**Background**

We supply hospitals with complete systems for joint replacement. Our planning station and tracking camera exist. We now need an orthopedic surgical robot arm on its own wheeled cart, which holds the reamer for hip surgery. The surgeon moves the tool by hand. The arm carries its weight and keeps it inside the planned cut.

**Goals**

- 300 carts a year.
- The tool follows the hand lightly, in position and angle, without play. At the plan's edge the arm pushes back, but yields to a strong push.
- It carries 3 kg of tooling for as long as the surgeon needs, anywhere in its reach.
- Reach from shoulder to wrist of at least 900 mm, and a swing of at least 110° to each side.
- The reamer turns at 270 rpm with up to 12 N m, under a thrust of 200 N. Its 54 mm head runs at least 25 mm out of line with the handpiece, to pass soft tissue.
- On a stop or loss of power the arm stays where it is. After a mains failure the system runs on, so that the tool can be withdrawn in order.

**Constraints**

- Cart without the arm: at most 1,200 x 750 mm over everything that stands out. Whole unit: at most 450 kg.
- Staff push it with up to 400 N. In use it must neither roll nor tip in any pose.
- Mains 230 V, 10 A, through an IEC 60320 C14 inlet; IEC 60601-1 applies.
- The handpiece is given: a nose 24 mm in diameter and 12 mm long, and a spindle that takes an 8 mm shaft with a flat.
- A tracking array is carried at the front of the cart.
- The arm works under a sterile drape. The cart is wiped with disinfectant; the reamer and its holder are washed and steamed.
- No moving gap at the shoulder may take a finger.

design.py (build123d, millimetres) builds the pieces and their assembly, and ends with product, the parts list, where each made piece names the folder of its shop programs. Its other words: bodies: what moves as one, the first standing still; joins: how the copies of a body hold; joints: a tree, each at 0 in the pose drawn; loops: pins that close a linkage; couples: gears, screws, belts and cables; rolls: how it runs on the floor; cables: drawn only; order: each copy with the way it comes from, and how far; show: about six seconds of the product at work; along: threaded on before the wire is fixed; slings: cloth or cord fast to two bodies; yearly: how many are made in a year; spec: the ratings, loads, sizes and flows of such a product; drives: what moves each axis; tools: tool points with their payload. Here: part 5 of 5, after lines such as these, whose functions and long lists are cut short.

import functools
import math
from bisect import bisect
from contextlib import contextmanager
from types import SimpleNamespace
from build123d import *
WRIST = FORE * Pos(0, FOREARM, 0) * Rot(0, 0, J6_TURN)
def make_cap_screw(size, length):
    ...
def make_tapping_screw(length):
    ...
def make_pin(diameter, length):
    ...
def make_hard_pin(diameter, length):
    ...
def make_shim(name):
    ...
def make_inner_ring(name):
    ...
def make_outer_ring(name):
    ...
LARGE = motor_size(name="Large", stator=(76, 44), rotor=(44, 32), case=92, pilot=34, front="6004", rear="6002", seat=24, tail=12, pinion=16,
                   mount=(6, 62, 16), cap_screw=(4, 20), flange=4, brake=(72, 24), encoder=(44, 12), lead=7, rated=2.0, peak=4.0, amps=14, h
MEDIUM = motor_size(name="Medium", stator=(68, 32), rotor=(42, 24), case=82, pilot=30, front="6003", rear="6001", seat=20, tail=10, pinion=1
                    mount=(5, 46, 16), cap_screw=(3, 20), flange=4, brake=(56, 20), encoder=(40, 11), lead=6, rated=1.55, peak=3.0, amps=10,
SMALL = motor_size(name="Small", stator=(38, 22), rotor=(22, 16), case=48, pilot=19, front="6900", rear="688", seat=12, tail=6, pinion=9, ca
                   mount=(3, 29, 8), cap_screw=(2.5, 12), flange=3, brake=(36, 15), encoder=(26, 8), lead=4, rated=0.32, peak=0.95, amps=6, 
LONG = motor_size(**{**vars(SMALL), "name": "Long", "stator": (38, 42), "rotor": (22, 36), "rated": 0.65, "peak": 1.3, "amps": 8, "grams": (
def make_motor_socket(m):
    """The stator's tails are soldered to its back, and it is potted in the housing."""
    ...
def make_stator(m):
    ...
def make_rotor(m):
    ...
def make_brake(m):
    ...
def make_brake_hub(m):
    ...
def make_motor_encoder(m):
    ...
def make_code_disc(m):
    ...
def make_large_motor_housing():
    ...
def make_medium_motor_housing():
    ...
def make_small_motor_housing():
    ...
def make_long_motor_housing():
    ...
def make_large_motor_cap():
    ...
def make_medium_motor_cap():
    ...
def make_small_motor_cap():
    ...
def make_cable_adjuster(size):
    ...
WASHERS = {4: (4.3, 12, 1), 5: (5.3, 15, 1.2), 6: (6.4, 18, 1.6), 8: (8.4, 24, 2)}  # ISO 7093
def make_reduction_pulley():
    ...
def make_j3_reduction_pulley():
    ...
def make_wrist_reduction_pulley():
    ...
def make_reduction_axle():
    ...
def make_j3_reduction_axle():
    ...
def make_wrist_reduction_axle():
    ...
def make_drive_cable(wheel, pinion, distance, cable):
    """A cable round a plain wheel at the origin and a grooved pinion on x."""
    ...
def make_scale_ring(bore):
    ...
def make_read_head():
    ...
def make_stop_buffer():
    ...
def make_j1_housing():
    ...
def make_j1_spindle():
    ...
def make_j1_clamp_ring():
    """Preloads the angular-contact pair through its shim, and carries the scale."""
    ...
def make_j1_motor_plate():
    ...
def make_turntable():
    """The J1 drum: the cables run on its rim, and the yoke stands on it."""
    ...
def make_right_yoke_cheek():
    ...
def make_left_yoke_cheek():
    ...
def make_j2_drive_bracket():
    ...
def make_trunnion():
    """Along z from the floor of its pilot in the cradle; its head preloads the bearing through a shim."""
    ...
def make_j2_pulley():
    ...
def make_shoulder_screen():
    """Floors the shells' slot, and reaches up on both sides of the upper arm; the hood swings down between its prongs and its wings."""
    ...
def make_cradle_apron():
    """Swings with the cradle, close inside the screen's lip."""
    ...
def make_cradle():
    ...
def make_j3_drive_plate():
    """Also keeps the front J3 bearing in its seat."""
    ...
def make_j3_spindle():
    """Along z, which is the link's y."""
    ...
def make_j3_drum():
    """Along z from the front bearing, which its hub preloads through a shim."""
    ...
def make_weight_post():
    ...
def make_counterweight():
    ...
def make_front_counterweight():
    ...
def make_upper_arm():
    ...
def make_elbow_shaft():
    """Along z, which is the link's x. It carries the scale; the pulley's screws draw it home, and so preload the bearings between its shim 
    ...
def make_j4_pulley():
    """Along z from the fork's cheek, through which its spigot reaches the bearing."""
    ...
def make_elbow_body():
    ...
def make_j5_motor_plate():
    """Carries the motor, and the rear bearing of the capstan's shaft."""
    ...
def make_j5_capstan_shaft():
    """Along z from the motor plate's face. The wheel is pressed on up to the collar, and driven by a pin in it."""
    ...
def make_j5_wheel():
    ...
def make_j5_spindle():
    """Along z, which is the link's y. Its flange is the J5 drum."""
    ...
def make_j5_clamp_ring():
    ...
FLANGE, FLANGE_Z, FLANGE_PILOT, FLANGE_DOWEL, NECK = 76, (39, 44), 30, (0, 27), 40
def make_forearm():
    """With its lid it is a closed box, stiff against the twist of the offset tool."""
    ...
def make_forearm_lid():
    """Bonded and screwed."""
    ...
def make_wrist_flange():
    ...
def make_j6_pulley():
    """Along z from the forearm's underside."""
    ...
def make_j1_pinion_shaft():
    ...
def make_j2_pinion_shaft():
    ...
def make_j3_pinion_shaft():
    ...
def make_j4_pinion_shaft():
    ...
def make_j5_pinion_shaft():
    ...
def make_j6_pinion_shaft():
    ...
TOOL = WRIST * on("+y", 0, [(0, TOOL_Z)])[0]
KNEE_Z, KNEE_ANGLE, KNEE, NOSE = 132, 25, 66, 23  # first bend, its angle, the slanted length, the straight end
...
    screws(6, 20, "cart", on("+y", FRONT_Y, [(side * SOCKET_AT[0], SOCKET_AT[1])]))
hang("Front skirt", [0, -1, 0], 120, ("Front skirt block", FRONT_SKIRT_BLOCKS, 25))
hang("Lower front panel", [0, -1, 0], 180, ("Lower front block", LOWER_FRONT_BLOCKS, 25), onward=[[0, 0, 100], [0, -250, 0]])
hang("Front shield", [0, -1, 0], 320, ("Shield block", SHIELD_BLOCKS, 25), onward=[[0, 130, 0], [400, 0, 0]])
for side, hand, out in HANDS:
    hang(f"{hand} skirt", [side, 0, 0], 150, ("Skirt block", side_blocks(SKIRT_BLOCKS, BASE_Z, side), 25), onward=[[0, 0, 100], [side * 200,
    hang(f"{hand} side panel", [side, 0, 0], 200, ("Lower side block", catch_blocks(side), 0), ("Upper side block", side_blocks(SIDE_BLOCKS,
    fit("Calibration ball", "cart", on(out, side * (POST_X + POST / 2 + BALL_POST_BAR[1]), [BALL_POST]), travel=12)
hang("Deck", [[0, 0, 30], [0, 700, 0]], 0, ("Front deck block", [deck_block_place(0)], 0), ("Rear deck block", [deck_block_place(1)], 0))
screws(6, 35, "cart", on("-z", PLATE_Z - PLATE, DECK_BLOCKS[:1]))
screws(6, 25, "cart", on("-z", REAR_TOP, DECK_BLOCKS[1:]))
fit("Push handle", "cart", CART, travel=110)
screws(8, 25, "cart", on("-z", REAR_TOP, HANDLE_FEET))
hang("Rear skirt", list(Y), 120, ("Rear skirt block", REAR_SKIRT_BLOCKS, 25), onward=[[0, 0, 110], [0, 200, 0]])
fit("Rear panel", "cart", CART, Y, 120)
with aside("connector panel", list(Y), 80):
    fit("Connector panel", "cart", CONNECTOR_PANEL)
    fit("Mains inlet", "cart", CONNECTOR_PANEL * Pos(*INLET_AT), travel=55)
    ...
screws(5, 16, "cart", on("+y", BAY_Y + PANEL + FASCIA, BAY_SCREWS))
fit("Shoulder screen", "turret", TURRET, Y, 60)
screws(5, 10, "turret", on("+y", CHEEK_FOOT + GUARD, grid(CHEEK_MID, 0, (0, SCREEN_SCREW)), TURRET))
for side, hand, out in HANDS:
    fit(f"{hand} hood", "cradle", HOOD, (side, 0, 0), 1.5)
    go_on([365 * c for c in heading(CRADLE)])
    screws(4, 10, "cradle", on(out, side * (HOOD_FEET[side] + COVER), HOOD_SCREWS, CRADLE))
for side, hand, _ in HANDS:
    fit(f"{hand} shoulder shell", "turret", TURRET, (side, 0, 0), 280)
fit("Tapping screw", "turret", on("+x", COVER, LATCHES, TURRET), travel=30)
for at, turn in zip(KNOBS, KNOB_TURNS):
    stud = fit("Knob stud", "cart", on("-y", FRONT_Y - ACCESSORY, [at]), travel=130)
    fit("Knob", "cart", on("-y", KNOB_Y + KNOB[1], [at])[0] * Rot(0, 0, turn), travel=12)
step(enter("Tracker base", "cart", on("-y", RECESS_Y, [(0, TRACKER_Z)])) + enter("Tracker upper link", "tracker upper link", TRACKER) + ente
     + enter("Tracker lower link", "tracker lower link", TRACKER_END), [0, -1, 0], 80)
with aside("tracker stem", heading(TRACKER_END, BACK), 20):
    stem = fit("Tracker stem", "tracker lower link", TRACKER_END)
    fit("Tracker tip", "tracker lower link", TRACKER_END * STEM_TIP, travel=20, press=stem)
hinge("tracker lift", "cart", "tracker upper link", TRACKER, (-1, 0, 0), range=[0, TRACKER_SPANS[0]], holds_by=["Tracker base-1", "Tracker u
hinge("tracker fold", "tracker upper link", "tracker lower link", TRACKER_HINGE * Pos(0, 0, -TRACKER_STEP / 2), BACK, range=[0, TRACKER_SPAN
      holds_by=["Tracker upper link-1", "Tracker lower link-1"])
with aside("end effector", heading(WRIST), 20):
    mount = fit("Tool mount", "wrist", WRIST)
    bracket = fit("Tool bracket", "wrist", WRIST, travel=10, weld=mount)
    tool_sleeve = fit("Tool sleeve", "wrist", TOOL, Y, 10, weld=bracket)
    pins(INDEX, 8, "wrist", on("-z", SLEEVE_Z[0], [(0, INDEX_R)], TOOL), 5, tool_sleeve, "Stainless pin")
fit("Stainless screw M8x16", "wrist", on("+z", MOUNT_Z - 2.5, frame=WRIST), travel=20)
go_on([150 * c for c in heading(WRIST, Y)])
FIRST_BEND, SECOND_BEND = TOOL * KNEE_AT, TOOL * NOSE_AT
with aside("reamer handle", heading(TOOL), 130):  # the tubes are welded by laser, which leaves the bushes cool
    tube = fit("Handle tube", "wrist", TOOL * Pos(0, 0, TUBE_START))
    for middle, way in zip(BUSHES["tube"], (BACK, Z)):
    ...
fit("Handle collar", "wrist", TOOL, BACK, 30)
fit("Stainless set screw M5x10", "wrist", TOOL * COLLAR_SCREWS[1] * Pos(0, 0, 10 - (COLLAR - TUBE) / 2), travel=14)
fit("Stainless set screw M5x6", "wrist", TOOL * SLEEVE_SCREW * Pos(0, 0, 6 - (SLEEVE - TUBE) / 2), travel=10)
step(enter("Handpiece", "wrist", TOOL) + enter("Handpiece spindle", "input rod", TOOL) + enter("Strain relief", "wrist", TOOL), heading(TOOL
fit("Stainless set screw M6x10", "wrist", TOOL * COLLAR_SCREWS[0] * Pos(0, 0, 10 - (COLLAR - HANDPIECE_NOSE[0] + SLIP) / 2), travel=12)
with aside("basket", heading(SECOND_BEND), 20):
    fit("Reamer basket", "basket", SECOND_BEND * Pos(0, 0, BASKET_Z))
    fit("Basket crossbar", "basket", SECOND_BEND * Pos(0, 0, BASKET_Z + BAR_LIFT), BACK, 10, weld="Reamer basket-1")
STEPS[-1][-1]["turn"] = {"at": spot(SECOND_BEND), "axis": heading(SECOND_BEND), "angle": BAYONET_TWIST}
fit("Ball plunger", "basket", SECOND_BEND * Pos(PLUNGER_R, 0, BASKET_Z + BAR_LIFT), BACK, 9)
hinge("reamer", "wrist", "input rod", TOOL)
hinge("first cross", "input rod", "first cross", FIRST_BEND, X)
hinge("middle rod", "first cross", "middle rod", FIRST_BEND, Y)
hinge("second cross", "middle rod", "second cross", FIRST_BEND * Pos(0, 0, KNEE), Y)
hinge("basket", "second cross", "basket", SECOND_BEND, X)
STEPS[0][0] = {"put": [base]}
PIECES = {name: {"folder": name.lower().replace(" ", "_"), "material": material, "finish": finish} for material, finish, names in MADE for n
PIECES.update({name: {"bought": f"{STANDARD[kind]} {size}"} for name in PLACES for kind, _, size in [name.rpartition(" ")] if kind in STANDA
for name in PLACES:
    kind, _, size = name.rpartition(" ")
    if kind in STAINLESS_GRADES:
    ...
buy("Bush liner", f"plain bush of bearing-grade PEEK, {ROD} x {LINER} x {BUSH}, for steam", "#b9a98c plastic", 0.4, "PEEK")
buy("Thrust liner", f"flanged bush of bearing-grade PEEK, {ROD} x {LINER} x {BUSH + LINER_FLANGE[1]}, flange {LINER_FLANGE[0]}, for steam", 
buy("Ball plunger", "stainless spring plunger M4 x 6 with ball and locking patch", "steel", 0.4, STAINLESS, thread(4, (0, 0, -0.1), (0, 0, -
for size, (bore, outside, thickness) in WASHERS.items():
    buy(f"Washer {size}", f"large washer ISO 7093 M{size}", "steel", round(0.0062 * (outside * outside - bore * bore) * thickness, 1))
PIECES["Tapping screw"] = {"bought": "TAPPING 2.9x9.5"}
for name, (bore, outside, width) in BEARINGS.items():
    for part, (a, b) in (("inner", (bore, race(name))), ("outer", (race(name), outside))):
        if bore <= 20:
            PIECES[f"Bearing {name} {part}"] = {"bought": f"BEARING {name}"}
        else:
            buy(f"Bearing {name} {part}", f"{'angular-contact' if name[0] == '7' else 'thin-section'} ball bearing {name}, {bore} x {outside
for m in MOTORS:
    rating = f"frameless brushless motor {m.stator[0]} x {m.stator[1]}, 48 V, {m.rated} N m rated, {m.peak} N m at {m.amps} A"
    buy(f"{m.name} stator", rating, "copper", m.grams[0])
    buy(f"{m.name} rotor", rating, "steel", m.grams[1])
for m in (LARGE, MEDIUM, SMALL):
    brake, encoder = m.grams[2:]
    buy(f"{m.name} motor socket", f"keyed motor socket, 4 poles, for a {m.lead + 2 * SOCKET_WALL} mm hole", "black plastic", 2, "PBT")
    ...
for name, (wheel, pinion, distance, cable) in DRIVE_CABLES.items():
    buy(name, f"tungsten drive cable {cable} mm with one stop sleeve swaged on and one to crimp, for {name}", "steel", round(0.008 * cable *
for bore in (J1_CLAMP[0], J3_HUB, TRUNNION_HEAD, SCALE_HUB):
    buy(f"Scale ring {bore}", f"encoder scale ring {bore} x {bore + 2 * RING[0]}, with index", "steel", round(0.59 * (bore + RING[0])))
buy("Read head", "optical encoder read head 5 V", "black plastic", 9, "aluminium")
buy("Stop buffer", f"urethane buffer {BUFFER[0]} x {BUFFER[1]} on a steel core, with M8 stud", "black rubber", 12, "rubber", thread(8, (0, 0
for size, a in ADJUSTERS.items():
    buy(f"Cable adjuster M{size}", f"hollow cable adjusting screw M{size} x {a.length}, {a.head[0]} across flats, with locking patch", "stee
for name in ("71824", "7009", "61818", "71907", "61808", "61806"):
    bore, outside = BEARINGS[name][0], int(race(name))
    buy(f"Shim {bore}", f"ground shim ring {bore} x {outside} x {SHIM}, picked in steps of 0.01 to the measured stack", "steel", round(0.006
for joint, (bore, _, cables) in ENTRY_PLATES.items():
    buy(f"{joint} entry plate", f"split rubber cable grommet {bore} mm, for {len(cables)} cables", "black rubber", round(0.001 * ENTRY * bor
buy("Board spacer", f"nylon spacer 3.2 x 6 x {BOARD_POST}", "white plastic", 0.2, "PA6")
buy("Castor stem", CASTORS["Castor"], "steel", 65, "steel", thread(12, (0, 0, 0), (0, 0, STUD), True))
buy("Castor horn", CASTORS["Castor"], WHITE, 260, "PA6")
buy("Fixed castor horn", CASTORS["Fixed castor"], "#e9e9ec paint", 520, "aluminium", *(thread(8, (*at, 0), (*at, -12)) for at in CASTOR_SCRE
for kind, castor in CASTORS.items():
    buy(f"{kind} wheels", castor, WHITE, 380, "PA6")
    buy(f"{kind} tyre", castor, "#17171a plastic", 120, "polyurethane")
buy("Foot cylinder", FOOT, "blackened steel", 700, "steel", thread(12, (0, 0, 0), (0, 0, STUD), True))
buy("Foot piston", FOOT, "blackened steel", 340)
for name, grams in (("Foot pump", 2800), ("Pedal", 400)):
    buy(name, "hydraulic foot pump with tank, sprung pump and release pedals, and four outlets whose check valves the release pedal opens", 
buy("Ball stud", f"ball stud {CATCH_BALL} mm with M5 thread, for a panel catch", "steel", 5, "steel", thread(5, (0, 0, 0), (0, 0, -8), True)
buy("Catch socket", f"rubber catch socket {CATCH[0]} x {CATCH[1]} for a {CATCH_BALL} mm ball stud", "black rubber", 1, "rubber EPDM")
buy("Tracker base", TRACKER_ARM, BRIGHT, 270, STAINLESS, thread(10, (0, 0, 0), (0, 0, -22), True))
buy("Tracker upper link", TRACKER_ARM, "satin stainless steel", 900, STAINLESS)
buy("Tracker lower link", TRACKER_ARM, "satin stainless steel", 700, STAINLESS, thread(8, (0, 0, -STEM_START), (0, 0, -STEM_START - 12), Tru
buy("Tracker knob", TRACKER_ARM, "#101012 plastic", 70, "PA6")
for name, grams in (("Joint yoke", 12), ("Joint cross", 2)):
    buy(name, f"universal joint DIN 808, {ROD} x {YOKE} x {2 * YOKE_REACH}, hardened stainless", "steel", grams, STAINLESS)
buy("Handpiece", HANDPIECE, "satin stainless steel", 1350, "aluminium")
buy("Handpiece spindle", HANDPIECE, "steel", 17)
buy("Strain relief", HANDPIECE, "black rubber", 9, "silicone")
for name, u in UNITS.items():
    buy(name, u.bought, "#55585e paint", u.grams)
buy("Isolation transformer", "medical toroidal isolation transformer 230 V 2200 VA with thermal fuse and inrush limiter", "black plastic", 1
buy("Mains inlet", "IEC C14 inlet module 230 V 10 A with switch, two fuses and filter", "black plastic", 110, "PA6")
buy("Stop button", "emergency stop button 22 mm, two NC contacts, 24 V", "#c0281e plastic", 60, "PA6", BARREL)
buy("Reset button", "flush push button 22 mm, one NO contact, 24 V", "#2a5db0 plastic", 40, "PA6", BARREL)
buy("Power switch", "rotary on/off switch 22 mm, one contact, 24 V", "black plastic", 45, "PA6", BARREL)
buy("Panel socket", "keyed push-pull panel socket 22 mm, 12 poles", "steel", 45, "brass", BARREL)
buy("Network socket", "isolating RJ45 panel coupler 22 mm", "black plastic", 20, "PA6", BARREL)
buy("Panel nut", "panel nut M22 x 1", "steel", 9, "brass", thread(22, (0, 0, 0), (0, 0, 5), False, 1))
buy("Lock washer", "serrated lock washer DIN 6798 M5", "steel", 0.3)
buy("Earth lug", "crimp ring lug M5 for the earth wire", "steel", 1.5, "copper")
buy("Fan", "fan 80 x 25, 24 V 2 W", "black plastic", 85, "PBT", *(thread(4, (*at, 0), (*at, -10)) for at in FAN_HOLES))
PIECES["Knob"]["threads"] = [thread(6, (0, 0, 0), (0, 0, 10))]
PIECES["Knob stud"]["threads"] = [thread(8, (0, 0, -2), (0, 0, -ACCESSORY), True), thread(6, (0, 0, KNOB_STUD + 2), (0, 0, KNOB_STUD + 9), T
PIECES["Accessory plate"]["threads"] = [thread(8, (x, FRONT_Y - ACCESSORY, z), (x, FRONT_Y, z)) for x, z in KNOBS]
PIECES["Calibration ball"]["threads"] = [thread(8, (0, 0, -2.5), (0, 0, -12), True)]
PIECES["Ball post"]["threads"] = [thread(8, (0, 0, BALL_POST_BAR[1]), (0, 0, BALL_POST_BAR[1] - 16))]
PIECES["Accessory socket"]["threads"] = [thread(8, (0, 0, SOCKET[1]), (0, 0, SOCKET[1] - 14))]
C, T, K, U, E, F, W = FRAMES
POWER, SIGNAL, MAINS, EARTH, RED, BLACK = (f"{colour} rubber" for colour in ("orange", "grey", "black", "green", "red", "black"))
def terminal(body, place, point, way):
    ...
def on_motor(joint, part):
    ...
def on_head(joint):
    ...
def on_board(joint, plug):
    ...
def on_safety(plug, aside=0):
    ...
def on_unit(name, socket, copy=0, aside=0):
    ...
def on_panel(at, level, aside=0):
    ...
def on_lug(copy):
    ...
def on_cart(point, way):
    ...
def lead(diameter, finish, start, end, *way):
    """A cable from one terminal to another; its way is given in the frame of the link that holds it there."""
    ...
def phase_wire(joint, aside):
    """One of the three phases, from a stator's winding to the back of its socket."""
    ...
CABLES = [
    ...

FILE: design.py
    lead(5.5, POWER, on_unit("Amplifier", 0, 3), on_motor("J4", "stator"), (C, 14, 6, 690), (C, 8, -18, 745), (T, 8, -18, 902), (T, 8, -18, 914), (T, 8, -18, 926), (T, 8, -30, 972), (T, 8, -78, 990),
         (T, 8, -128, 978), (T, 8, -162, 1002), (T, 8, -142, 1050), (K, 8, -166, -36), (K, 8, -135, -4), (K, 8, -90, 0), (U, 8, 0, 0), (U, 8, 80, 0), (U, 8, 92, 0), (U, 8, 104, 0), (U, -9, 138, 0)),
    lead(4, POWER, on_unit("Amplifier", 0, 2), on_motor("J5", "stator"), (C, -14, 6, 690), (C, -4, -18, 745), (T, -4, -18, 902), (T, -4, -18, 914), (T, -4, -18, 926), (T, -2, -24, 978),
         (T, -2, -78, 996), (T, -2, -128, 984), (T, -2, -156, 1005), (T, -2, -136, 1050), (K, -1, -160, -36), (K, -2, -135, 4), (K, -2, -90, 8), (U, -2, 0, 8), (U, -2, 80, 8), (U, -2, 92, 8),
         (U, -2, 104, 8), (U, -32, 152, 13), (U, -43, 182, 37), (U, -26, 215, 52), (U, -36, 275, 46), (U, -63, 344, 8), (U, -63, 377, -34), (E, -59, -48, 27), (E, -54, -55, -18), (E, -51, -33, -65),
         (E, -47, -25, -107), (E, -23, -13, -130)),
    lead(4, POWER, on_unit("Amplifier", 0, 1), on_motor("J6", "stator"), (C, -40, 6, 690), (C, -14, -16, 745), (T, -14, -16, 902), (T, -14, -16, 914), (T, -14, -16, 926), (T, -10, -30, 972),
         (T, -10, -78, 990), (T, -10, -128, 978), (T, -10, -162, 1002), (T, -10, -142, 1050), (K, -12, -166, -35), (K, -13, -135, -4), (K, -10, -90, 0), (U, -10, 0, 0), (U, -10, 80, 0), (U, -10, 92, 0),
         (U, -10, 104, 0), (U, -36, 150, 8), (U, -48, 182, 32), (U, -36, 215, 52), (U, -41, 275, 41), (U, -56, 344, 9), (U, -61, 387, -26), (E, -65, -45, 27), (E, -55, -46, -18), (E, -31, -45, -47),
         (E, -6, -40, -68), (E, 0, -15, -70), (F, -3, 103, 4), (F, -3, 113, 4), (F, -3, 123, 4), (F, 1, 172, 20), (F, 0, 203, 26)),
    *(phase_wire(joint, aside) for joint in sorted(MOTOR_OF) for aside in (-2, 0, 2)),
    # motor encoders
    lead(3, SIGNAL, on_unit("Amplifier", 1, 5), on_motor("J1", "encoder"), (C, 94, 76, 680), (C, 70, 215, 715), (C, 24, 258, 745), (C, 2, 245, 765)),
    lead(3, SIGNAL, on_unit("Amplifier", 1, 4), on_motor("J2", "encoder"), (C, 48, 24, 690), (C, 24, -2, 745), (T, 24, -2, 902), (T, 24, -2, 914), (T, 24, -2, 926), (T, 8, 14, 958), (T, -36, 22, 962),
         (T, -54, 40, 985)),
    lead(3, SIGNAL, on_unit("Amplifier", 1, 0), on_motor("J3", "encoder"), (C, -77, 21, 689), (C, -26, -10, 743), (T, -28, -8, 902), (T, -28, -8, 914), (T, -28, -8, 926), (T, -38, -26, 978),
         (T, -82, -80, 1003), (T, -100, -80, 1075), (T, -96, -74, 1145), (K, -92, -62, 25), (K, -94, -50, 84), (K, -80, 10, 92), (K, -50, 44, 98), (K, -40, 47, 110)),
    lead(3, SIGNAL, on_unit("Amplifier", 1, 3), on_motor("J4", "encoder"), (C, 18, 24, 690), (C, 13, -6, 745), (T, 13, -6, 902), (T, 13, -6, 914), (T, 13, -6, 926), (T, 13, -26, 976), (T, 15, -78, 995),
         (T, 15, -128, 982), (T, 15, -160, 1003), (T, 15, -142, 1050), (K, 14, -166, -40), (K, 11, -135, -12), (K, 6, -90, -9), (U, 6, 0, -9), (U, 6, 80, -9), (U, 6, 92, -9), (U, 6, 104, -9),
         (U, -28, 148, -10), (U, -62, 172, -4)),
    lead(3, SIGNAL, on_unit("Amplifier", 1, 2), on_motor("J5", "encoder"), (C, -10, 24, 690), (C, 2, -7, 745), (T, 2, -7, 902), (T, 2, -7, 914), (T, 2, -7, 926), (T, -4, -18, 981), (T, -8, -78, 999),
         (T, -8, -128, 987), (T, -8, -153, 1006), (T, -8, -133, 1050), (K, -9, -157, -34), (K, -9, -133, 6), (K, -9, -90, 8), (U, -9, 0, 8), (U, -9, 80, 8), (U, -9, 92, 8), (U, -9, 104, 8),
         (U, -38, 153, 15), (U, -47, 185, 40), (U, -28, 213, 56), (U, -42, 275, 50), (U, -54, 345, 14), (U, -52, 381, -27), (E, -48, -54, 42), (E, -56, -39, -9), (E, -41, -46, -50), (E, -33, -39, -105),
         (E, -14, -36, -128)),
    lead(3, SIGNAL, on_unit("Amplifier", 1, 1), on_motor("J6", "encoder"), (C, -42, 24, 690), (C, -14, -4, 745), (T, -14, -4, 902), (T, -14, -4, 914), (T, -14, -4, 926), (T, -16, -26, 974),
         (T, -16, -78, 993), (T, -16, -128, 981), (T, -16, -162, 1002), (T, -16, -142, 1050), (K, -15, -168, -40), (K, -14, -135, -12), (K, -9, -90, -8), (U, -9, 0, -8), (U, -9, 80, -8), (U, -9, 92, -8),
         (U, -9, 104, -8), (U, -40, 148, 4), (U, -55, 181, 32), (U, -43, 216, 57), (U, -47, 274, 40), (U, -55, 343, 5), (U, -72, 389, -31), (E, -59, -38, 23), (E, -58, -54, -20), (E, -49, -42, -57),
         (E, -7, -38, -74), (E, -2, -15, -78), (F, -3, 103, -4), (F, -3, 113, -4), (F, -3, 123, -4), (F, 3, 156, 8), (F, 10, 160, 44), (F, 6, 184, 60)),
    # bus, with the brakes' supply
    lead(4, SIGNAL, on_safety("bus A"), on_board("J1", "bus in"), (C, -22, 220, 585)),
    lead(4, SIGNAL, on_board("J1", "bus out"), on_board("J2", "bus in"), (C, 4, 159, 658), (C, -6, 50, 704), (C, -10, 10, 745), (T, -10, 10, 902), (T, -10, 10, 914), (T, -10, 10, 926),
         (T, -22, -25, 985), (T, -29, -85, 985)),
    lead(4, SIGNAL, on_board("J2", "bus out"), on_board("J3", "bus in"), (T, -25, -98, 985), (T, -75, -100, 1000), (T, -110, -88, 1070), (T, -108, -76, 1145), (K, -103, -58, 25), (K, -102, -45, 86),
         (K, -75, 20, 98), (K, -30, 66, 104), (K, 12, 62, 116)),
    lead(4, SIGNAL, on_safety("bus B"), on_board("J4", "bus in"), (C, 14, 200, 650), (C, 8, 55, 712), (C, 2, 6, 745), (T, 2, 6, 902), (T, 2, 6, 914), (T, 2, 6, 926), (T, 2, -26, 977), (T, -2, -78, 984),
         (T, -2, -128, 972), (T, -2, -168, 999), (T, -2, -148, 1050), (K, -5, -177, -35), (K, -5, -130, -15), (K, -2, -90, -8), (U, -2, 0, -8), (U, -2, 80, -8), (U, -2, 92, -8), (U, -2, 104, -8),
         (U, -32, 153, 2), (U, -53, 182, 27), (U, -46, 215, 52), (U, -40, 270, 32), (U, -20, 303, 3)),
    lead(4, SIGNAL, on_board("J4", "bus out"), on_board("J5", "bus in"), (U, -25, 326, -5), (U, -54, 355, -8), (U, -69, 389, -23), (E, -66, -35, 20), (E, -62, -44, -17), (E, -54, -38, -62),
         (E, -46, -28, -112), (E, -32, -9, -137), (E, -21, 3, -132)),
    lead(4, SIGNAL, on_board("J5", "bus out"), on_board("J6", "bus in"), (E, -16, 18, -142), (E, -10, -22, -139), (E, -4, -42, -102), (E, 3, -34, -79), (E, 4, -10, -75), (F, 4, 103, -1), (F, 4, 113, -1),
         (F, 4, 123, -1), (F, -5, 149, 10), (F, -6, 159, 50), (F, -8, 177, 53)),
    # brakes and read heads
    lead(3, SIGNAL, on_motor("J1", "brake"), on_board("J1", "brake"), (C, 8, 256, 760), (C, 22, 200, 640)),
    lead(3, SIGNAL, on_head("J1"), on_board("J1", "scale"), (C, -45, -78, 755), (C, -57, -19, 723), (C, -27, 130, 677), (C, -1, 172, 600)),
    lead(2.5, SIGNAL, on_motor("J2", "brake"), on_board("J2", "brake"), (T, -40, 0, 974), (T, -30, -60, 972), (T, -10, -108, 975)),
    lead(2.5, SIGNAL, on_head("J2"), on_board("J2", "scale"), (T, -158, -34, 1135), (T, -158, -28, 1070), (T, -135, -30, 1030), (T, -59, -110, 995), (T, -22, -122, 972)),
    lead(2.5, SIGNAL, on_motor("J3", "brake"), on_board("J3", "brake"), (K, -28, 33, 104), (K, 10, 30, 106), (K, 44, 36, 112)),
    lead(2.5, SIGNAL, on_head("J3"), on_board("J3", "scale"), (K, -45, -61, -52), (K, -72, -61, -35), (K, -86, -62, 20), (K, -86, -35, 76), (K, -62, -12, 87), (K, 5, 8, 98), (K, 34, 28, 114)),
    lead(2.5, SIGNAL, on_motor("J4", "brake"), on_board("J4", "brake"), (U, -54, 172, -14), (U, -46, 190, -36), (U, -38, 235, -46), (U, -30, 290, -25), (U, -11, 325, -12)),
    lead(2.5, SIGNAL, on_head("J4"), on_board("J4", "scale"), (U, -30, 355, 0), (U, -17, 334, -2)),
    lead(2.5, SIGNAL, on_motor("J5", "brake"), on_board("J5", "brake"), (E, -20, -20, -136), (E, -32, 6, -146), (E, -35, 27, -135)),
    lead(2.5, SIGNAL, on_head("J5"), on_board("J5", "scale"), (E, -38, -18, -106), (E, -40, -12, -128), (E, -38, 10, -134)),
    lead(2, SIGNAL, on_motor("J6", "brake"), on_board("J6", "brake"), (F, 8, 195, 51), (F, 14, 177, 53)),
    lead(2, SIGNAL, on_head("J6"), on_board("J6", "scale"), (F, 14, 518, -6), (F, 31, 495, -3), (F, 32, 440, 20), (F, 30, 390, 30), (F, 35, 320, 33), (F, 41, 247, 30), (F, 29, 207, 45), (F, 21, 168, 51),
         (F, 6, 163, 52)),
    # mains
    lead(7, MAINS, on_panel(INLET_AT, -48), on_cart((60, TRANSFORMER_AT[1], BASE_Z + TRANSFORMER[1]), Z), (C, 0, 478, 665), (C, 0, 490, 600), (C, 0, 522, 520), (C, 20, 520, 390), (C, 55, 450, 352),
         (C, 60, 110, 348)),
    lead(3, EARTH, on_panel((8, INLET_AT[1] - 14), -48), on_lug(0), (C, -12, 491, 655), (C, -18, 505, 610), (C, -16, 525, 540), (C, 30, 530, 375), (C, 100, 470, 345), (C, 112, 150, 335),
         (C, 84, -70, 290), (C, 60, -88, 190)),
    lead(3, EARTH, on_lug(0), on_lug(1), (C, 72, -76, 180), (C, 100, -74, 280), (C, 70, -92, 370), (C, 108, -60, 410), (C, 118, 75, 405), (C, 91, 123, 391)),
    lead(3, EARTH, on_panel((-8, INLET_AT[1] - 14), -48), on_lug(2), (C, 12, 490, 680), (C, 20, 505, 735), (C, 10, 540, 750)),
    lead(7, MAINS, on_cart((0, TRANSFORMER_AT[1] + 60, BASE_Z + TRANSFORMER[1]), Z), on_unit("Battery backup", 0), (C, 0, 104, 335), (C, 0, 150, 366)),
    lead(7, MAINS, on_unit("Battery backup", 4), on_unit("Motor supply", 2), (C, -11, 497, 366), (C, -34, 522, 400), (C, -48, 522, 470), (C, -52, 480, 511)),
    lead(6, MAINS, on_unit("Battery backup", 3), on_unit("Logic supply", 2), (C, 26, 425, 366), (C, 70, 496, 364), (C, 70, 512, 420), (C, 67, 483, 470), (C, 68, 425, 468)),
    lead(3, SIGNAL, on_panel(POWER_AT, -42), on_unit("Battery backup", 2), (C, -48, 490, 770), (C, -56, 520, 600), (C, -62, 524, 400), (C, -50, 460, 352), (C, -14, 348, 356)),
    lead(3, SIGNAL, on_unit("Battery backup", 1), on_unit("Computer", 0), (C, -20, 230, 358), (C, -40, 0, 355), (C, -40, -90, 375), (C, -30, -88, 460), (C, -8, -64, 488)),
    # 48 V
    lead(7, POWER, on_unit("Motor supply", 1), on_unit("Contactor", 1), (C, -25, 365, 515), (C, 15, 470, 512), (C, 30, 515, 570), (C, 30, 500, 655), (C, 30, 455, 668)),
    lead(7, POWER, on_unit("Contactor", 0), on_unit("Contactor", 1, 1), (C, 57, 410, 668)),
    lead(7, POWER, on_unit("Contactor", 0, 1), on_unit("Fuse block", 7), (C, 60, 362, 676), (C, -70, 296, 660)),
    *(lead(5, POWER, on_unit("Fuse block", k), on_unit("Amplifier", 3, k), (C, -106 + 10 * k, 142 + 14 * k, 660 + 4 * k), (C, AMPLIFIER_X[k] - 3 * k, 116 + 2 * k, 664 + 4 * k)) for k in range(6)),
    lead(5, POWER, on_unit("Fuse block", 6), on_unit("Shunt regulator", 1), (C, -84, 234, 632)),
    lead(5, POWER, on_unit("Fuse block", 8), on_unit("Cutter controller", 0), (C, -90, 326, 648)),
    lead(6, POWER, on_unit("Cutter controller", 2), on_panel(CUTTER_AT, -22), (C, -80, 455, 730), (C, -94, 490, 793)),
    lead(6, BLACK, terminal(C, CONNECTOR_PANEL, (*CUTTER_AT, -8), Z), terminal(W, TOOL, (0, 0, -366), BACK), (C, -94, 600, 815), (C, -20, 645, 880), (C, 251, 640, 1004), (U, 248, 509, -241),
         (E, 131, -197, -102), (E, 34, -76, -176), (E, -85, 70, -176), (W, 48, -400, 127)),
    # 24 V, the stop chain and the network
    lead(4, SIGNAL, on_unit("Logic supply", 0), on_unit("Computer", 4), (C, 55, 200, 490), (C, 12, 115, 495)),
    lead(4, SIGNAL, on_unit("Logic supply", 1), on_safety("supply"), (C, 80, 360, 490), (C, 100, 480, 500), (C, 112, 510, 550), (C, 116, 450, 585), (C, 110, 345, 590), (C, -20, 335, 595)),
    lead(4, SIGNAL, on_panel(STOP_AT, -42), on_safety("stop"), (C, -5, 450, 770), (C, -20, 335, 650)),
    lead(3, SIGNAL, on_panel(RESET_AT, -42), on_safety("reset"), (C, 40, 450, 770), (C, -42, 270, 640)),
    lead(3.5, SIGNAL, on_safety("coil 1"), on_cart((UNITS["Contactor"].at[0][0] - 15, UNITS["Contactor"].at[0][1] - 35, UPPER_SHELF + 50), (0, -1, 0)), (C, 6, 335, 585)),
    lead(3.5, SIGNAL, on_safety("coil 2"), on_cart((UNITS["Contactor"].at[1][0] - 15, UNITS["Contactor"].at[1][1] - 35, UPPER_SHELF + 60), (0, -1, 0)), (C, 45, 330, 608)),
    lead(1.5, RED, on_safety("fans", -4), on_panel(FAN_AT[0], -FAN[1], 3), (C, 76, 340, 650), (C, 101, 470, 690)),
    lead(1.5, RED, on_safety("fans", -2), on_panel(FAN_AT[1], -FAN[1], 3), (C, 8, 332, 663), (C, -63, 480, 700)),
    lead(1.5, BLACK, on_safety("fans", 2), on_panel(FAN_AT[0], -FAN[1], -3), (C, 85, 340, 649), (C, 107, 470, 690)),
    lead(1.5, BLACK, on_safety("fans", 4), on_panel(FAN_AT[1], -FAN[1], -3), (C, 10, 332, 674), (C, -57, 480, 700)),
    lead(4, SIGNAL, on_unit("Computer", 1), on_safety("link"), (C, 26, -56, 500), (C, 60, -90, 535), (C, 110, -40, 590), (C, 124, 60, 600), (C, 115, 180, 600), (C, 50, 240, 595)),
    lead(4, SIGNAL, on_unit("Computer", 2), on_unit("Amplifier", 2, 5, 4), (C, 25, -10, 505), (C, 76, -88, 520), (C, 100, -70, 610), (C, 120, 20, 665), (C, 112, 62, 665)),
    *(lead(3.5, SIGNAL, on_unit("Amplifier", 2, k + 1, -4), on_unit("Amplifier", 2, k, 4), (C, AMPLIFIER_X[k] + 20, unit_socket("Amplifier", 2).Y, 649)) for k in range(5)),
    lead(4, SIGNAL, on_unit("Amplifier", 2, 0, -4), on_unit("Cutter controller", 1), (C, -122, 100, 668), (C, -124, 300, 665), (C, -82, 384, 655)),
    lead(4, SIGNAL, on_unit("Computer", 3), on_panel(LINK_AT, -22), (C, 60, 90, 505), (C, 109, 300, 507), (C, 113, 492, 507), (C, 127, 510, 620), (C, 124, 467, 739), (C, 100, 495, 797)),
    lead(8, BLACK, terminal(C, PUMP, (-5, -60, -24), (0, -1, 0)), terminal(C, FOOT_AT[0], (0, 28, -24), Y), (C, 2, 330, 110), (C, -12, -77, 99), (C, -39, -136, 96)),
    lead(8, BLACK, terminal(C, PUMP, (5, -60, -24), (0, -1, 0)), terminal(C, FOOT_AT[1], (0, 28, -24), Y), (C, 9, 341, 115), (C, 10, -61, 121), (C, 53, -123, 100)),
    lead(8, BLACK, terminal(C, PUMP, (-16, -60, -24), (0, -1, 0)), terminal(C, FOOT_AT[2], (0, 28, -24), Y), (C, -60, 378, 111)),
    lead(8, BLACK, terminal(C, PUMP, (16, -60, -24), (0, -1, 0)), terminal(C, FOOT_AT[3], (0, 28, -24), Y), (C, 60, 378, 111)),
]


def copies(name, piece):
    return [place * piece for place in PLACES[name]]


if __name__ == "__main__":
    assembly = Compound(children=[
        *copies("Base plate", make_base_plate()),  # Base plate
        *copies("Right front post", make_right_front_post()),  # Right front post
        *copies("Left front post", make_left_front_post()),  # Left front post
        *copies("Middle post", make_middle_post()),  # Middle post
        *copies("Rear post", make_rear_post()),  # Rear post
        *copies("Front bar", make_front_bar()),  # Front bar
        *copies("Shelf rail", make_shelf_rail()),  # Shelf rail
        *copies("Shear panel", make_shear_panel()),  # Shear panel
        *copies("Arm plate", make_arm_plate()),  # Arm plate
        *copies("Handle bar", make_handle_bar()),  # Handle bar
        *copies("Accessory plate", make_accessory_plate()),  # Accessory plate
        *copies("Tracker boss", make_tracker_boss()),  # Tracker boss
        *copies("Ball post", make_ball_post()),  # Ball post
        *copies("Lower shelf", make_lower_shelf()),  # Lower shelf
        *copies("Upper shelf", make_upper_shelf()),  # Upper shelf
        *copies("Safety board", make_safety_board()),  # Safety board
        *copies("Joint board", make_joint_board()),  # Joint board
        *copies("J1 housing", make_j1_housing()),  # J1 housing
        *copies("J1 spindle", make_j1_spindle()),  # J1 spindle
        *copies("J1 clamp ring", make_j1_clamp_ring()),  # J1 clamp ring
        *copies("J1 motor plate", make_j1_motor_plate()),  # J1 motor plate
        *copies("Large motor housing", make_large_motor_housing()),  # Large motor housing
        *copies("J1 pinion shaft", make_j1_pinion_shaft()),  # J1 pinion shaft
        *copies("Large motor cap", make_large_motor_cap()),  # Large motor cap
        *copies("Turntable", make_turntable()),  # Turntable
        *copies("Right yoke cheek", make_right_yoke_cheek()),  # Right yoke cheek
        *copies("Left yoke cheek", make_left_yoke_cheek()),  # Left yoke cheek
        *copies("J2 drive bracket", make_j2_drive_bracket()),  # J2 drive bracket
        *copies("J2 pinion shaft", make_j2_pinion_shaft()),  # J2 pinion shaft
        *copies("Reduction pulley", make_reduction_pulley()),  # Reduction pulley
        *copies("Reduction axle", make_reduction_axle()),  # Reduction axle
        *copies("Cradle", make_cradle()),  # Cradle
        *copies("J3 spindle", make_j3_spindle()),  # J3 spindle
        *copies("Cradle apron", make_cradle_apron()),  # Cradle apron
        *copies("J3 drive plate", make_j3_drive_plate()),  # J3 drive plate
        *copies("Medium motor housing", make_medium_motor_housing()),  # Medium motor housing
        *copies("J3 pinion shaft", make_j3_pinion_shaft()),  # J3 pinion shaft
        *copies("Medium motor cap", make_medium_motor_cap()),  # Medium motor cap
        *copies("J3 reduction pulley", make_j3_reduction_pulley()),  # J3 reduction pulley
        *copies("J3 reduction axle", make_j3_reduction_axle()),  # J3 reduction axle
        *copies("J3 drum", make_j3_drum()),  # J3 drum
        *copies("J2 pulley", make_j2_pulley()),  # J2 pulley
        *copies("Trunnion", make_trunnion()),  # Trunnion
        *copies("Weight post", make_weight_post()),  # Weight post
        *copies("Counterweight", make_counterweight()),  # Counterweight
        *copies("Front counterweight", make_front_counterweight()),  # Front counterweight
        *copies("Upper arm", make_upper_arm()),  # Upper arm
        *copies("J4 pinion shaft", make_j4_pinion_shaft()),  # J4 pinion shaft
        *copies("Elbow body", make_elbow_body()),  # Elbow body
        *copies("J5 motor plate", make_j5_motor_plate()),  # J5 motor plate
        *copies("Long motor housing", make_long_motor_housing()),  # Long motor housing
        *copies("J5 pinion shaft", make_j5_pinion_shaft()),  # J5 pinion shaft
        *copies("Small motor cap", make_small_motor_cap()),  # Small motor cap
        *copies("J5 capstan shaft", make_j5_capstan_shaft()),  # J5 capstan shaft
        *copies("J5 wheel", make_j5_wheel()),  # J5 wheel
        *copies("Forearm", make_forearm()),  # Forearm
        *copies("Forearm lid", make_forearm_lid()),  # Forearm lid
        *copies("Wrist flange", make_wrist_flange()),  # Wrist flange
        *copies("J6 pulley", make_j6_pulley()),  # J6 pulley
        *copies("Small motor housing", make_small_motor_housing()),  # Small motor housing
        *copies("J6 pinion shaft", make_j6_pinion_shaft()),  # J6 pinion shaft
        *copies("Wrist reduction pulley", make_wrist_reduction_pulley()),  # Wrist reduction pulley
        *copies("Wrist reduction axle", make_wrist_reduction_axle()),  # Wrist reduction axle
        *copies("J5 spindle", make_j5_spindle()),  # J5 spindle
        *copies("J5 clamp ring", make_j5_clamp_ring()),  # J5 clamp ring
        *copies("Elbow shaft", make_elbow_shaft()),  # Elbow shaft
        *copies("J4 pulley", make_j4_pulley()),  # J4 pulley
        *copies("Right upper arm cover", make_right_upper_arm_cover()),  # Right upper arm cover
        *copies("Right inner bellows", make_right_inner_bellows()),  # Right inner bellows
        *copies("Right outer bellows", make_right_outer_bellows()),  # Right outer bellows
        *copies("Right elbow cover", make_right_elbow_cover()),  # Right elbow cover
        *copies("Elbow cap", make_elbow_cap()),  # Elbow cap
        *copies("Right forearm cover", make_right_forearm_cover()),  # Right forearm cover
        *copies("Left upper arm cover", make_left_upper_arm_cover()),  # Left upper arm cover
        *copies("Left inner bellows", make_left_inner_bellows()),  # Left inner bellows
        *copies("Left outer bellows", make_left_outer_bellows()),  # Left outer bellows
        *copies("Left elbow cover", make_left_elbow_cover()),  # Left elbow cover
        *copies("Left forearm cover", make_left_forearm_cover()),  # Left forearm cover
        *copies("Accessory socket", make_accessory_socket()),  # Accessory socket
        *copies("Calibration ball", make_calibration_ball()),  # Calibration ball
        *copies("Front skirt", make_front_skirt()),  # Front skirt
        *copies("Front skirt block", make_front_skirt_block()),  # Front skirt block
        *copies("Lower front panel", make_lower_front_panel()),  # Lower front panel
        *copies("Lower front block", make_lower_front_block()),  # Lower front block
        *copies("Front shield", make_front_shield()),  # Front shield
        *copies("Shield block", make_shield_block()),  # Shield block
        *copies("Right skirt", make_right_skirt()),  # Right skirt
        *copies("Skirt block", make_skirt_block()),  # Skirt block
        *copies("Right side panel", make_right_side_panel()),  # Right side panel
        *copies("Lower side block", make_lower_side_block()),  # Lower side block
        *copies("Upper side block", make_upper_side_block()),  # Upper side block
        *copies("Left skirt", make_left_skirt()),  # Left skirt
        *copies("Left side panel", make_left_side_panel()),  # Left side panel
        *copies("Deck", make_deck()),  # Deck
        *copies("Front deck block", make_front_deck_block()),  # Front deck block
        *copies("Rear deck block", make_rear_deck_block()),  # Rear deck block
        *copies("Push handle", make_push_handle()),  # Push handle
        *copies("Rear skirt", make_rear_skirt()),  # Rear skirt
        *copies("Rear skirt block", make_rear_skirt_block()),  # Rear skirt block
        *copies("Rear panel", make_rear_panel()),  # Rear panel
        *copies("Connector panel", make_connector_panel()),  # Connector panel
        *copies("Shoulder screen", make_shoulder_screen()),  # Shoulder screen
        *copies("Right hood", make_right_hood()),  # Right hood

        *copies("Left hood", make_left_hood()),  # Left hood
        *copies("Right shoulder shell", make_right_shoulder_shell()),  # Right shoulder shell
        *copies("Left shoulder shell", make_left_shoulder_shell()),  # Left shoulder shell
        *copies("Knob stud", make_knob_stud()),  # Knob stud
        *copies("Knob", make_knob()),  # Knob
        *copies("Tracker stem", make_tracker_stem()),  # Tracker stem
        *copies("Tracker tip", make_tracker_tip()),  # Tracker tip
        *copies("Tool mount", make_tool_mount()),  # Tool mount
        *copies("Tool bracket", make_tool_bracket()),  # Tool bracket
        *copies("Tool sleeve", make_tool_sleeve()),  # Tool sleeve
        *copies("Handle tube", make_handle_tube()),  # Handle tube
        *copies("Drive bush", make_drive_bush()),  # Drive bush
        *copies("Input rod", make_input_rod()),  # Input rod
        *copies("Middle rod", make_middle_rod()),  # Middle rod
        *copies("Handle knee", make_handle_knee()),  # Handle knee
        *copies("Handle nose", make_handle_nose()),  # Handle nose
        *copies("Thrust bush", make_thrust_bush()),  # Thrust bush
        *copies("Basket driver", make_basket_driver()),  # Basket driver
        *copies("Bayonet pin", make_bayonet_pin()),  # Bayonet pin
        *copies("Handle collar", make_handle_collar()),  # Handle collar
        *copies("Reamer basket", make_reamer_basket()),  # Reamer basket
        *copies("Basket crossbar", make_basket_crossbar()),  # Basket crossbar
        *copies("Ball stud", make_ball_stud()),  # Ball stud
        *copies("Fixed castor tyre", make_castor_tyre()),  # Fixed castor tyre
        *copies("Fixed castor horn", make_fixed_castor_horn()),  # Fixed castor horn
        *copies("Fixed castor wheels", make_castor_wheels()),  # Fixed castor wheels
        *copies("Castor tyre", make_castor_tyre()),  # Castor tyre
        *copies("Castor stem", make_castor_stem()),  # Castor stem
        *copies("Castor horn", make_castor_horn()),  # Castor horn
        *copies("Castor wheels", make_castor_wheels()),  # Castor wheels
        *copies("Foot cylinder", make_foot_cylinder()),  # Foot cylinder
        *copies("Foot piston", make_foot_piston()),  # Foot piston
        *copies("Foot pump", make_foot_pump()),  # Foot pump
        *copies("Pedal", make_pedal()),  # Pedal
        *copies("Isolation transformer", make_isolation_transformer()),  # Isolation transformer
        *copies("Lock washer", make_washer(*LOCK_WASHER)),  # Lock washer
        *copies("Earth lug", make_earth_lug()),  # Earth lug
        *copies("Battery backup", make_unit("Battery backup")),  # Battery backup
        *copies("Computer", make_unit("Computer")),  # Computer
        *copies("Motor supply", make_unit("Motor supply")),  # Motor supply
        *copies("Logic supply", make_unit("Logic supply")),  # Logic supply
        *copies("Amplifier", make_unit("Amplifier")),  # Amplifier
        *copies("Cutter controller", make_unit("Cutter controller")),  # Cutter controller
        *copies("Contactor", make_unit("Contactor")),  # Contactor
        *copies("Fuse block", make_unit("Fuse block")),  # Fuse block
        *copies("Shunt regulator", make_unit("Shunt regulator")),  # Shunt regulator
        *copies("Board spacer", make_board_spacer()),  # Board spacer
        *copies("Bearing 71824 inner", make_inner_ring("71824")),  # Bearing 71824 inner
        *copies("Bearing 71824 outer", make_outer_ring("71824")),  # Bearing 71824 outer
        *copies("Shim 120", make_shim("71824")),  # Shim 120
        *copies("Scale ring 142", make_scale_ring(142)),  # Scale ring 142
        *copies("Read head", make_read_head()),  # Read head
        *copies("Stop buffer", make_stop_buffer()),  # Stop buffer
        *copies("Bearing 6004 inner", make_inner_ring("6004")),  # Bearing 6004 inner
        *copies("Bearing 6004 outer", make_outer_ring("6004")),  # Bearing 6004 outer
        *copies("Large motor socket", make_motor_socket(LARGE)),  # Large motor socket
        *copies("Large stator", make_stator(LARGE)),  # Large stator
        *copies("Large rotor", make_rotor(LARGE)),  # Large rotor
        *copies("Bearing 6002 inner", make_inner_ring("6002")),  # Bearing 6002 inner
        *copies("Bearing 6002 outer", make_outer_ring("6002")),  # Bearing 6002 outer
        *copies("Large brake", make_brake(LARGE)),  # Large brake
        *copies("Large brake hub", make_brake_hub(LARGE)),  # Large brake hub
        *copies("Large encoder", make_motor_encoder(LARGE)),  # Large encoder
        *copies("Large code disc", make_code_disc(LARGE)),  # Large code disc
        *copies("Cable adjuster M4", make_cable_adjuster(4)),  # Cable adjuster M4
        *copies("Bearing 7009 inner", make_inner_ring("7009")),  # Bearing 7009 inner
        *copies("Bearing 7009 outer", make_outer_ring("7009")),  # Bearing 7009 outer
        *copies("J1 entry plate", make_entry_plate("J1")),  # J1 entry plate
        *copies("J1 cable", make_drive_cable(*DRIVE_CABLES["J1 cable"])),  # J1 cable
        *copies("Bearing 6902 inner", make_inner_ring("6902")),  # Bearing 6902 inner
        *copies("Bearing 6902 outer", make_outer_ring("6902")),  # Bearing 6902 outer
        *copies("J2 motor cable", make_drive_cable(*DRIVE_CABLES["J2 motor cable"])),  # J2 motor cable
        *copies("Bearing 61818 inner", make_inner_ring("61818")),  # Bearing 61818 inner
        *copies("Bearing 61818 outer", make_outer_ring("61818")),  # Bearing 61818 outer
        *copies("J3 entry plate", make_entry_plate("J3")),  # J3 entry plate
        *copies("Bearing 6003 inner", make_inner_ring("6003")),  # Bearing 6003 inner
        *copies("Bearing 6003 outer", make_outer_ring("6003")),  # Bearing 6003 outer
        *copies("Medium motor socket", make_motor_socket(MEDIUM)),  # Medium motor socket
        *copies("Medium stator", make_stator(MEDIUM)),  # Medium stator
        *copies("Medium rotor", make_rotor(MEDIUM)),  # Medium rotor
        *copies("Bearing 6001 inner", make_inner_ring("6001")),  # Bearing 6001 inner
        *copies("Bearing 6001 outer", make_outer_ring("6001")),  # Bearing 6001 outer
        *copies("Medium brake", make_brake(MEDIUM)),  # Medium brake
        *copies("Medium brake hub", make_brake_hub(MEDIUM)),  # Medium brake hub
        *copies("Medium encoder", make_motor_encoder(MEDIUM)),  # Medium encoder
        *copies("Medium code disc", make_code_disc(MEDIUM)),  # Medium code disc
        *copies("J3 motor cable", make_drive_cable(*DRIVE_CABLES["J3 motor cable"])),  # J3 motor cable
        *copies("Scale ring 96", make_scale_ring(96)),  # Scale ring 96
        *copies("Shim 90", make_shim("61818")),  # Shim 90
        *copies("Cable adjuster M6", make_cable_adjuster(6)),  # Cable adjuster M6
        *copies("J3 output cable", make_drive_cable(*DRIVE_CABLES["J3 output cable"])),  # J3 output cable
        *copies("Shim 45", make_shim("7009")),  # Shim 45
        *copies("Scale ring 70", make_scale_ring(70)),  # Scale ring 70
        *copies("J2 output cable", make_drive_cable(*DRIVE_CABLES["J2 output cable"])),  # J2 output cable
        *copies("Bearing 71907 inner", make_inner_ring("71907")),  # Bearing 71907 inner
        *copies("Bearing 71907 outer", make_outer_ring("71907")),  # Bearing 71907 outer
        *copies("J4 motor cable", make_drive_cable(*DRIVE_CABLES["J4 motor cable"])),  # J4 motor cable
        *copies("Bearing 61808 inner", make_inner_ring("61808")),  # Bearing 61808 inner
        *copies("Bearing 61808 outer", make_outer_ring("61808")),  # Bearing 61808 outer
        *copies("Bearing 6900 inner", make_inner_ring("6900")),  # Bearing 6900 inner
        *copies("Bearing 6900 outer", make_outer_ring("6900")),  # Bearing 6900 outer
        *copies("Small motor socket", make_motor_socket(SMALL)),  # Small motor socket
        *copies("Long stator", make_stator(LONG)),  # Long stator
        *copies("Long rotor", make_rotor(LONG)),  # Long rotor
        *copies("Bearing 688 inner", make_inner_ring("688")),  # Bearing 688 inner
        *copies("Bearing 688 outer", make_outer_ring("688")),  # Bearing 688 outer
        *copies("Small brake", make_brake(SMALL)),  # Small brake
        *copies("Small brake hub", make_brake_hub(SMALL)),  # Small brake hub
        *copies("Small encoder", make_motor_encoder(SMALL)),  # Small encoder
        *copies("Small code disc", make_code_disc(SMALL)),  # Small code disc
        *copies("Bearing 6800 inner", make_inner_ring("6800")),  # Bearing 6800 inner
        *copies("Bearing 6800 outer", make_outer_ring("6800")),  # Bearing 6800 outer
        *copies("J5 motor cable", make_drive_cable(*DRIVE_CABLES["J5 motor cable"])),  # J5 motor cable
        *copies("Bearing 6804 inner", make_inner_ring("6804")),  # Bearing 6804 inner
        *copies("Bearing 6804 outer", make_outer_ring("6804")),  # Bearing 6804 outer
        *copies("Bearing 61806 inner", make_inner_ring("61806")),  # Bearing 61806 inner
        *copies("Bearing 61806 outer", make_outer_ring("61806")),  # Bearing 61806 outer
        *copies("Scale ring 48", make_scale_ring(48)),  # Scale ring 48
        *copies("Shim 30", make_shim("61806")),  # Shim 30
        *copies("Small stator", make_stator(SMALL)),  # Small stator
        *copies("Small rotor", make_rotor(SMALL)),  # Small rotor
        *copies("J6 motor cable", make_drive_cable(*DRIVE_CABLES["J6 motor cable"])),  # J6 motor cable
        *copies("J6 output cable", make_drive_cable(*DRIVE_CABLES["J6 output cable"])),  # J6 output cable
        *copies("J5 entry plate", make_entry_plate("J5")),  # J5 entry plate
        *copies("Shim 40", make_shim("61808")),  # Shim 40
        *copies("J5 output cable", make_drive_cable(*DRIVE_CABLES["J5 output cable"])),  # J5 output cable
        *copies("Shim 35", make_shim("71907")),  # Shim 35
        *copies("J4 output cable", make_drive_cable(*DRIVE_CABLES["J4 output cable"])),  # J4 output cable
        *copies("Catch socket", make_catch_socket()),  # Catch socket
        *copies("Mains inlet", make_mains_inlet()),  # Mains inlet
        *copies("Stop button", make_stop_button()),  # Stop button
        *copies("Panel nut", make_nut(22, 27, 5)),  # Panel nut
        *copies("Reset button", make_reset_button()),  # Reset button
        *copies("Power switch", make_power_switch()),  # Power switch
        *copies("Network socket", make_network_socket()),  # Network socket
        *copies("Panel socket", make_panel_socket()),  # Panel socket
        *copies("Fan", make_fan()),  # Fan
        *copies("Tracker base", make_tracker_base()),  # Tracker base
        *copies("Tracker upper link", make_tracker_upper_link()),  # Tracker upper link
        *copies("Tracker knob", make_tracker_knob()),  # Tracker knob
        *copies("Tracker lower link", make_tracker_lower_link()),  # Tracker lower link
        *copies("Bush liner", make_bush_liner()),  # Bush liner
        *copies("Joint yoke", make_joint_yoke()),  # Joint yoke
        *copies("Joint cross", make_joint_cross()),  # Joint cross
        *copies("Thrust liner", make_thrust_liner()),  # Thrust liner
        *copies("Handpiece", make_handpiece()),  # Handpiece
        *copies("Handpiece spindle", make_handpiece_spindle()),  # Handpiece spindle
        *copies("Strain relief", make_strain_relief()),  # Strain relief
        *copies("Ball plunger", make_ball_plunger()),  # Ball plunger
        *copies("Screw M8x16", make_cap_screw(8, 16)),  # Screw M8x16
        *copies("Screw M8x35", make_cap_screw(8, 35)),  # Screw M8x35
        *copies("Screw M6x20", make_cap_screw(6, 20)),  # Screw M6x20
        *copies("Screw M10x120", make_cap_screw(10, 120)),  # Screw M10x120
        *copies("Screw M5x10", make_cap_screw(5, 10)),  # Screw M5x10
        *copies("Screw M5x8", make_cap_screw(5, 8)),  # Screw M5x8
        *copies("Screw M6x16", make_cap_screw(6, 16)),  # Screw M6x16
        *copies("Screw M3x16", make_cap_screw(3, 16)),  # Screw M3x16
        *copies("Pin 8x28", make_pin(8, 28)),  # Pin 8x28
        *copies("Screw M6x25", make_cap_screw(6, 25)),  # Screw M6x25
        *copies("Screw M3x12", make_cap_screw(3, 12)),  # Screw M3x12
        *copies("Screw M10x30", make_cap_screw(10, 30)),  # Screw M10x30
        *copies("Screw M4x20", make_cap_screw(4, 20)),  # Screw M4x20
        *copies("Screw M2.5x8", make_cap_screw(2.5, 8)),  # Screw M2.5x8
        *copies("Hard pin 10x50", make_hard_pin(10, 50)),  # Hard pin 10x50
        *copies("Pin 6x20", make_pin(6, 20)),  # Pin 6x20
        *copies("Pin 10x100", make_pin(10, 100)),  # Pin 10x100
        *copies("Screw M8x30", make_cap_screw(8, 30)),  # Screw M8x30
        *copies("Washer 6", make_washer(*WASHERS[6])),  # Washer 6
        *copies("Button screw M5x10", make_button_screw(5, 10)),  # Button screw M5x10
        *copies("Washer 8", make_washer(*WASHERS[8])),  # Washer 8
        *copies("Hard pin 8x28", make_hard_pin(8, 28)),  # Hard pin 8x28
        *copies("Pin 6x18", make_pin(6, 18)),  # Pin 6x18
        *copies("Pin 10x24", make_pin(10, 24)),  # Pin 10x24
        *copies("Screw M3x20", make_cap_screw(3, 20)),  # Screw M3x20
        *copies("Screw M5x16", make_cap_screw(5, 16)),  # Screw M5x16
        *copies("Screw M6x55", make_cap_screw(6, 55)),  # Screw M6x55
        *copies("Hard pin 10x32", make_hard_pin(10, 32)),  # Hard pin 10x32
        *copies("Screw M6x40", make_cap_screw(6, 40)),  # Screw M6x40
        *copies("Screw M10x160", make_cap_screw(10, 160)),  # Screw M10x160
        *copies("Screw M8x25", make_cap_screw(8, 25)),  # Screw M8x25
        *copies("Pin 6x24", make_pin(6, 24)),  # Pin 6x24
        *copies("Pin 6x28", make_pin(6, 28)),  # Pin 6x28
        *copies("Pin 4x12", make_pin(4, 12)),  # Pin 4x12
        *copies("Screw M2.5x12", make_cap_screw(2.5, 12)),  # Screw M2.5x12
        *copies("Screw M3x8", make_cap_screw(3, 8)),  # Screw M3x8
        *copies("Pin 3x10", make_pin(3, 10)),  # Pin 3x10
        *copies("Hard pin 5x14", make_hard_pin(5, 14)),  # Hard pin 5x14
        *copies("Pin 4x16", make_pin(4, 16)),  # Pin 4x16
        *copies("Pin 5x10", make_pin(5, 10)),  # Pin 5x10
        *copies("Washer 4", make_washer(*WASHERS[4])),  # Washer 4
        *copies("Button screw M4x8", make_button_screw(4, 8)),  # Button screw M4x8
        *copies("Washer 5", make_washer(*WASHERS[5])),  # Washer 5
        *copies("Screw M5x12", make_cap_screw(5, 12)),  # Screw M5x12
        *copies("Hard pin 5x18", make_hard_pin(5, 18)),  # Hard pin 5x18
        *copies("Screw M5x35", make_cap_screw(5, 35)),  # Screw M5x35
        *copies("Screw M4x10", make_cap_screw(4, 10)),  # Screw M4x10
        *copies("Slotted screw M5x20", make_slotted_screw(5, 20)),  # Slotted screw M5x20
        *copies("Slotted screw M5x35", make_slotted_screw(5, 35)),  # Slotted screw M5x35
        *copies("Tapping screw", make_tapping_screw(9.5)),  # Tapping screw
        *copies("Screw M6x35", make_cap_screw(6, 35)),  # Screw M6x35
        *copies("Screw M3x6", make_cap_screw(3, 6)),  # Screw M3x6
        *copies("Nut M5", make_nut(5, 8, 4.7)),  # Nut M5
        *copies("Screw M4x12", make_cap_screw(4, 12)),  # Screw M4x12
        *copies("Stainless pin 4x8", make_pin(4, 8)),  # Stainless pin 4x8
        *copies("Stainless screw M8x16", make_cap_screw(8, 16)),  # Stainless screw M8x16
        *copies("Stainless pin 2x4", make_pin(2, 4)),  # Stainless pin 2x4
        *copies("Stainless hard pin 3x12", make_hard_pin(3, 12)),  # Stainless hard pin 3x12
        *copies("Stainless set screw M5x10", make_set_screw(5, 10)),  # Stainless set screw M5x10
        *copies("Stainless set screw M5x6", make_set_screw(5, 6)),  # Stainless set screw M5x6
        *copies("Stainless set screw M6x10", make_set_screw(6, 10)),  # Stainless set screw M6x10
    ])

SPEEDS = {"J1": 60, "J2": 60, "J3": 90, "J4": 90, "J5": 150, "J6": 150}
CABLE_DRIVE = 0.95  # efficiency

product = {
    "name": "Orthopedic surgical robot arm on its cart",
    "yearly": 300,
    "pieces": PIECES,
    "bodies": BODIES,
    "joins": JOINS,  # "glue" on stators, rotors, hubs and scale rings is retaining compound; the arm's screws in metal also get threadlocker, and those of its plastic covers go in dry, which no join says
    "joints": JOINTS,
    "couples": COUPLES,  # "belt": each stage is two pairs of open cables, fast at both ends and tensioned by its adjusters
    "loops": [{"between": ["middle rod", "wrist"], "at": spot(FIRST_BEND, 0, 0, KNEE / 2), "axis": heading(FIRST_BEND)},
              {"between": ["basket", "wrist"], "at": spot(SECOND_BEND, 0, 0, NOSE + 3), "axis": heading(SECOND_BEND)}],
    "slings": FOLDING,  # the pleated bellows, which are fast to both links
    "rolls": {"along": [0, 1, 0], "wheels": WHEELS},
    "drives": [{"joint": joint, "by": m.by, "rated": round(m.size.rated * m.ratio * CABLE_DRIVE, 1), "peak": round(m.size.peak * m.ratio * CABLE_DRIVE, 1), "speed": SPEEDS[joint], "brake": True}
               for joint, m in sorted(MOTOR_OF.items())]
    + [{"joint": "reamer", "by": ["Handpiece-1", "Handpiece spindle-1"], "rated": 6, "peak": 12, "speed": 1620}],
    "tools": [{"on": "Wrist flange-1", "at": spot(WRIST, 0, 0, FLANGE_Z[1]), "payload_kg": 3}],

    # Rails:
    # 230 V, 10 A: inlet with switch and fuses > isolation transformer > battery backup, 2000 W > motor supply and logic supply; earth from the inlet to screws of its own in the base plate,
    #   the lower shelf and the connector panel. The power switch turns the backup's output on and off, battery or not; its status port tells the computer.
    # 48 V, 32 A: motor supply > contactors 1 and 2 in series > fuse block > a 10 A fuse and a lead each to the six amplifiers, the cutter controller and the shunt regulator,
    #   which burns what the backdriven motors feed back.
    #   Amplifiers 6, 5, 1, 4, 3 and 2 drive J1 to J6 (14, 14, 10, 10, 8 and 6 A at the peak), each by its own motor cable; the cutter controller drives the handpiece through its panel socket and lead.
    # 24 V, 13 A: logic supply > computer and safety board. The safety board feeds both fans, and bus A (J1, J2, J3) and bus B (J4, J5, J6) with logic power, brake power and RS-485.
    # 5 V, 0.15 A: each amplifier > its motor's absolute encoder, by which it commutates; each joint board's regulator > its read head. The board's transistor works that joint's brake.
    # Stop: two relays on the safety board hold themselves, each through one contact of the stop button and the computer's watchdog. Either cuts the brakes' power,
    #   so that they close, and each then drops one contactor, after a delay set from their closing time. They stay off until the reset button is pressed, and that works only if the mirror contacts show both contactors open.
    # Network: computer > safety board; computer > amplifiers in a chain > cutter controller, which runs only while the computer enables it, and so not after a stop or past the plan's edge; computer > the network socket for the camera stand.
    "cables": CABLES,
    "order": STEPS[0],
    "show": [{"move": {"J1": -60, "J2": -14, "J3": 40, "J4": -26, "J5": 50, "J6": 40}, "seconds": 2},
             {"move": {"J1": -100, "J2": -22, "J3": 70, "J4": -38, "J5": 90, "J6": 70, "tracker lift": 70}, "seconds": 1.5},
             {"move": {"J1": -100, "J2": -22, "J3": 70, "J4": -28, "J5": 90, "J6": 62, "reamer": 1440}, "seconds": 1.5, "steady": True},
             {"move": {"J1": 0, "J2": 0, "J3": 0, "J4": 0, "J5": 0, "J6": 0, "tracker lift": 0}, "seconds": 2}],
    "spec": {"grams": 390000, "volts": 230, "watts": 1000,
             "loads": [{"on": "Handpiece-1", "newtons": 200, "way": heading(TOOL)}, {"on": "Push handle-1", "newtons": 400, "way": [0, -1, 0]}, {"joint": "reamer", "newton_metres": 12}]},
}
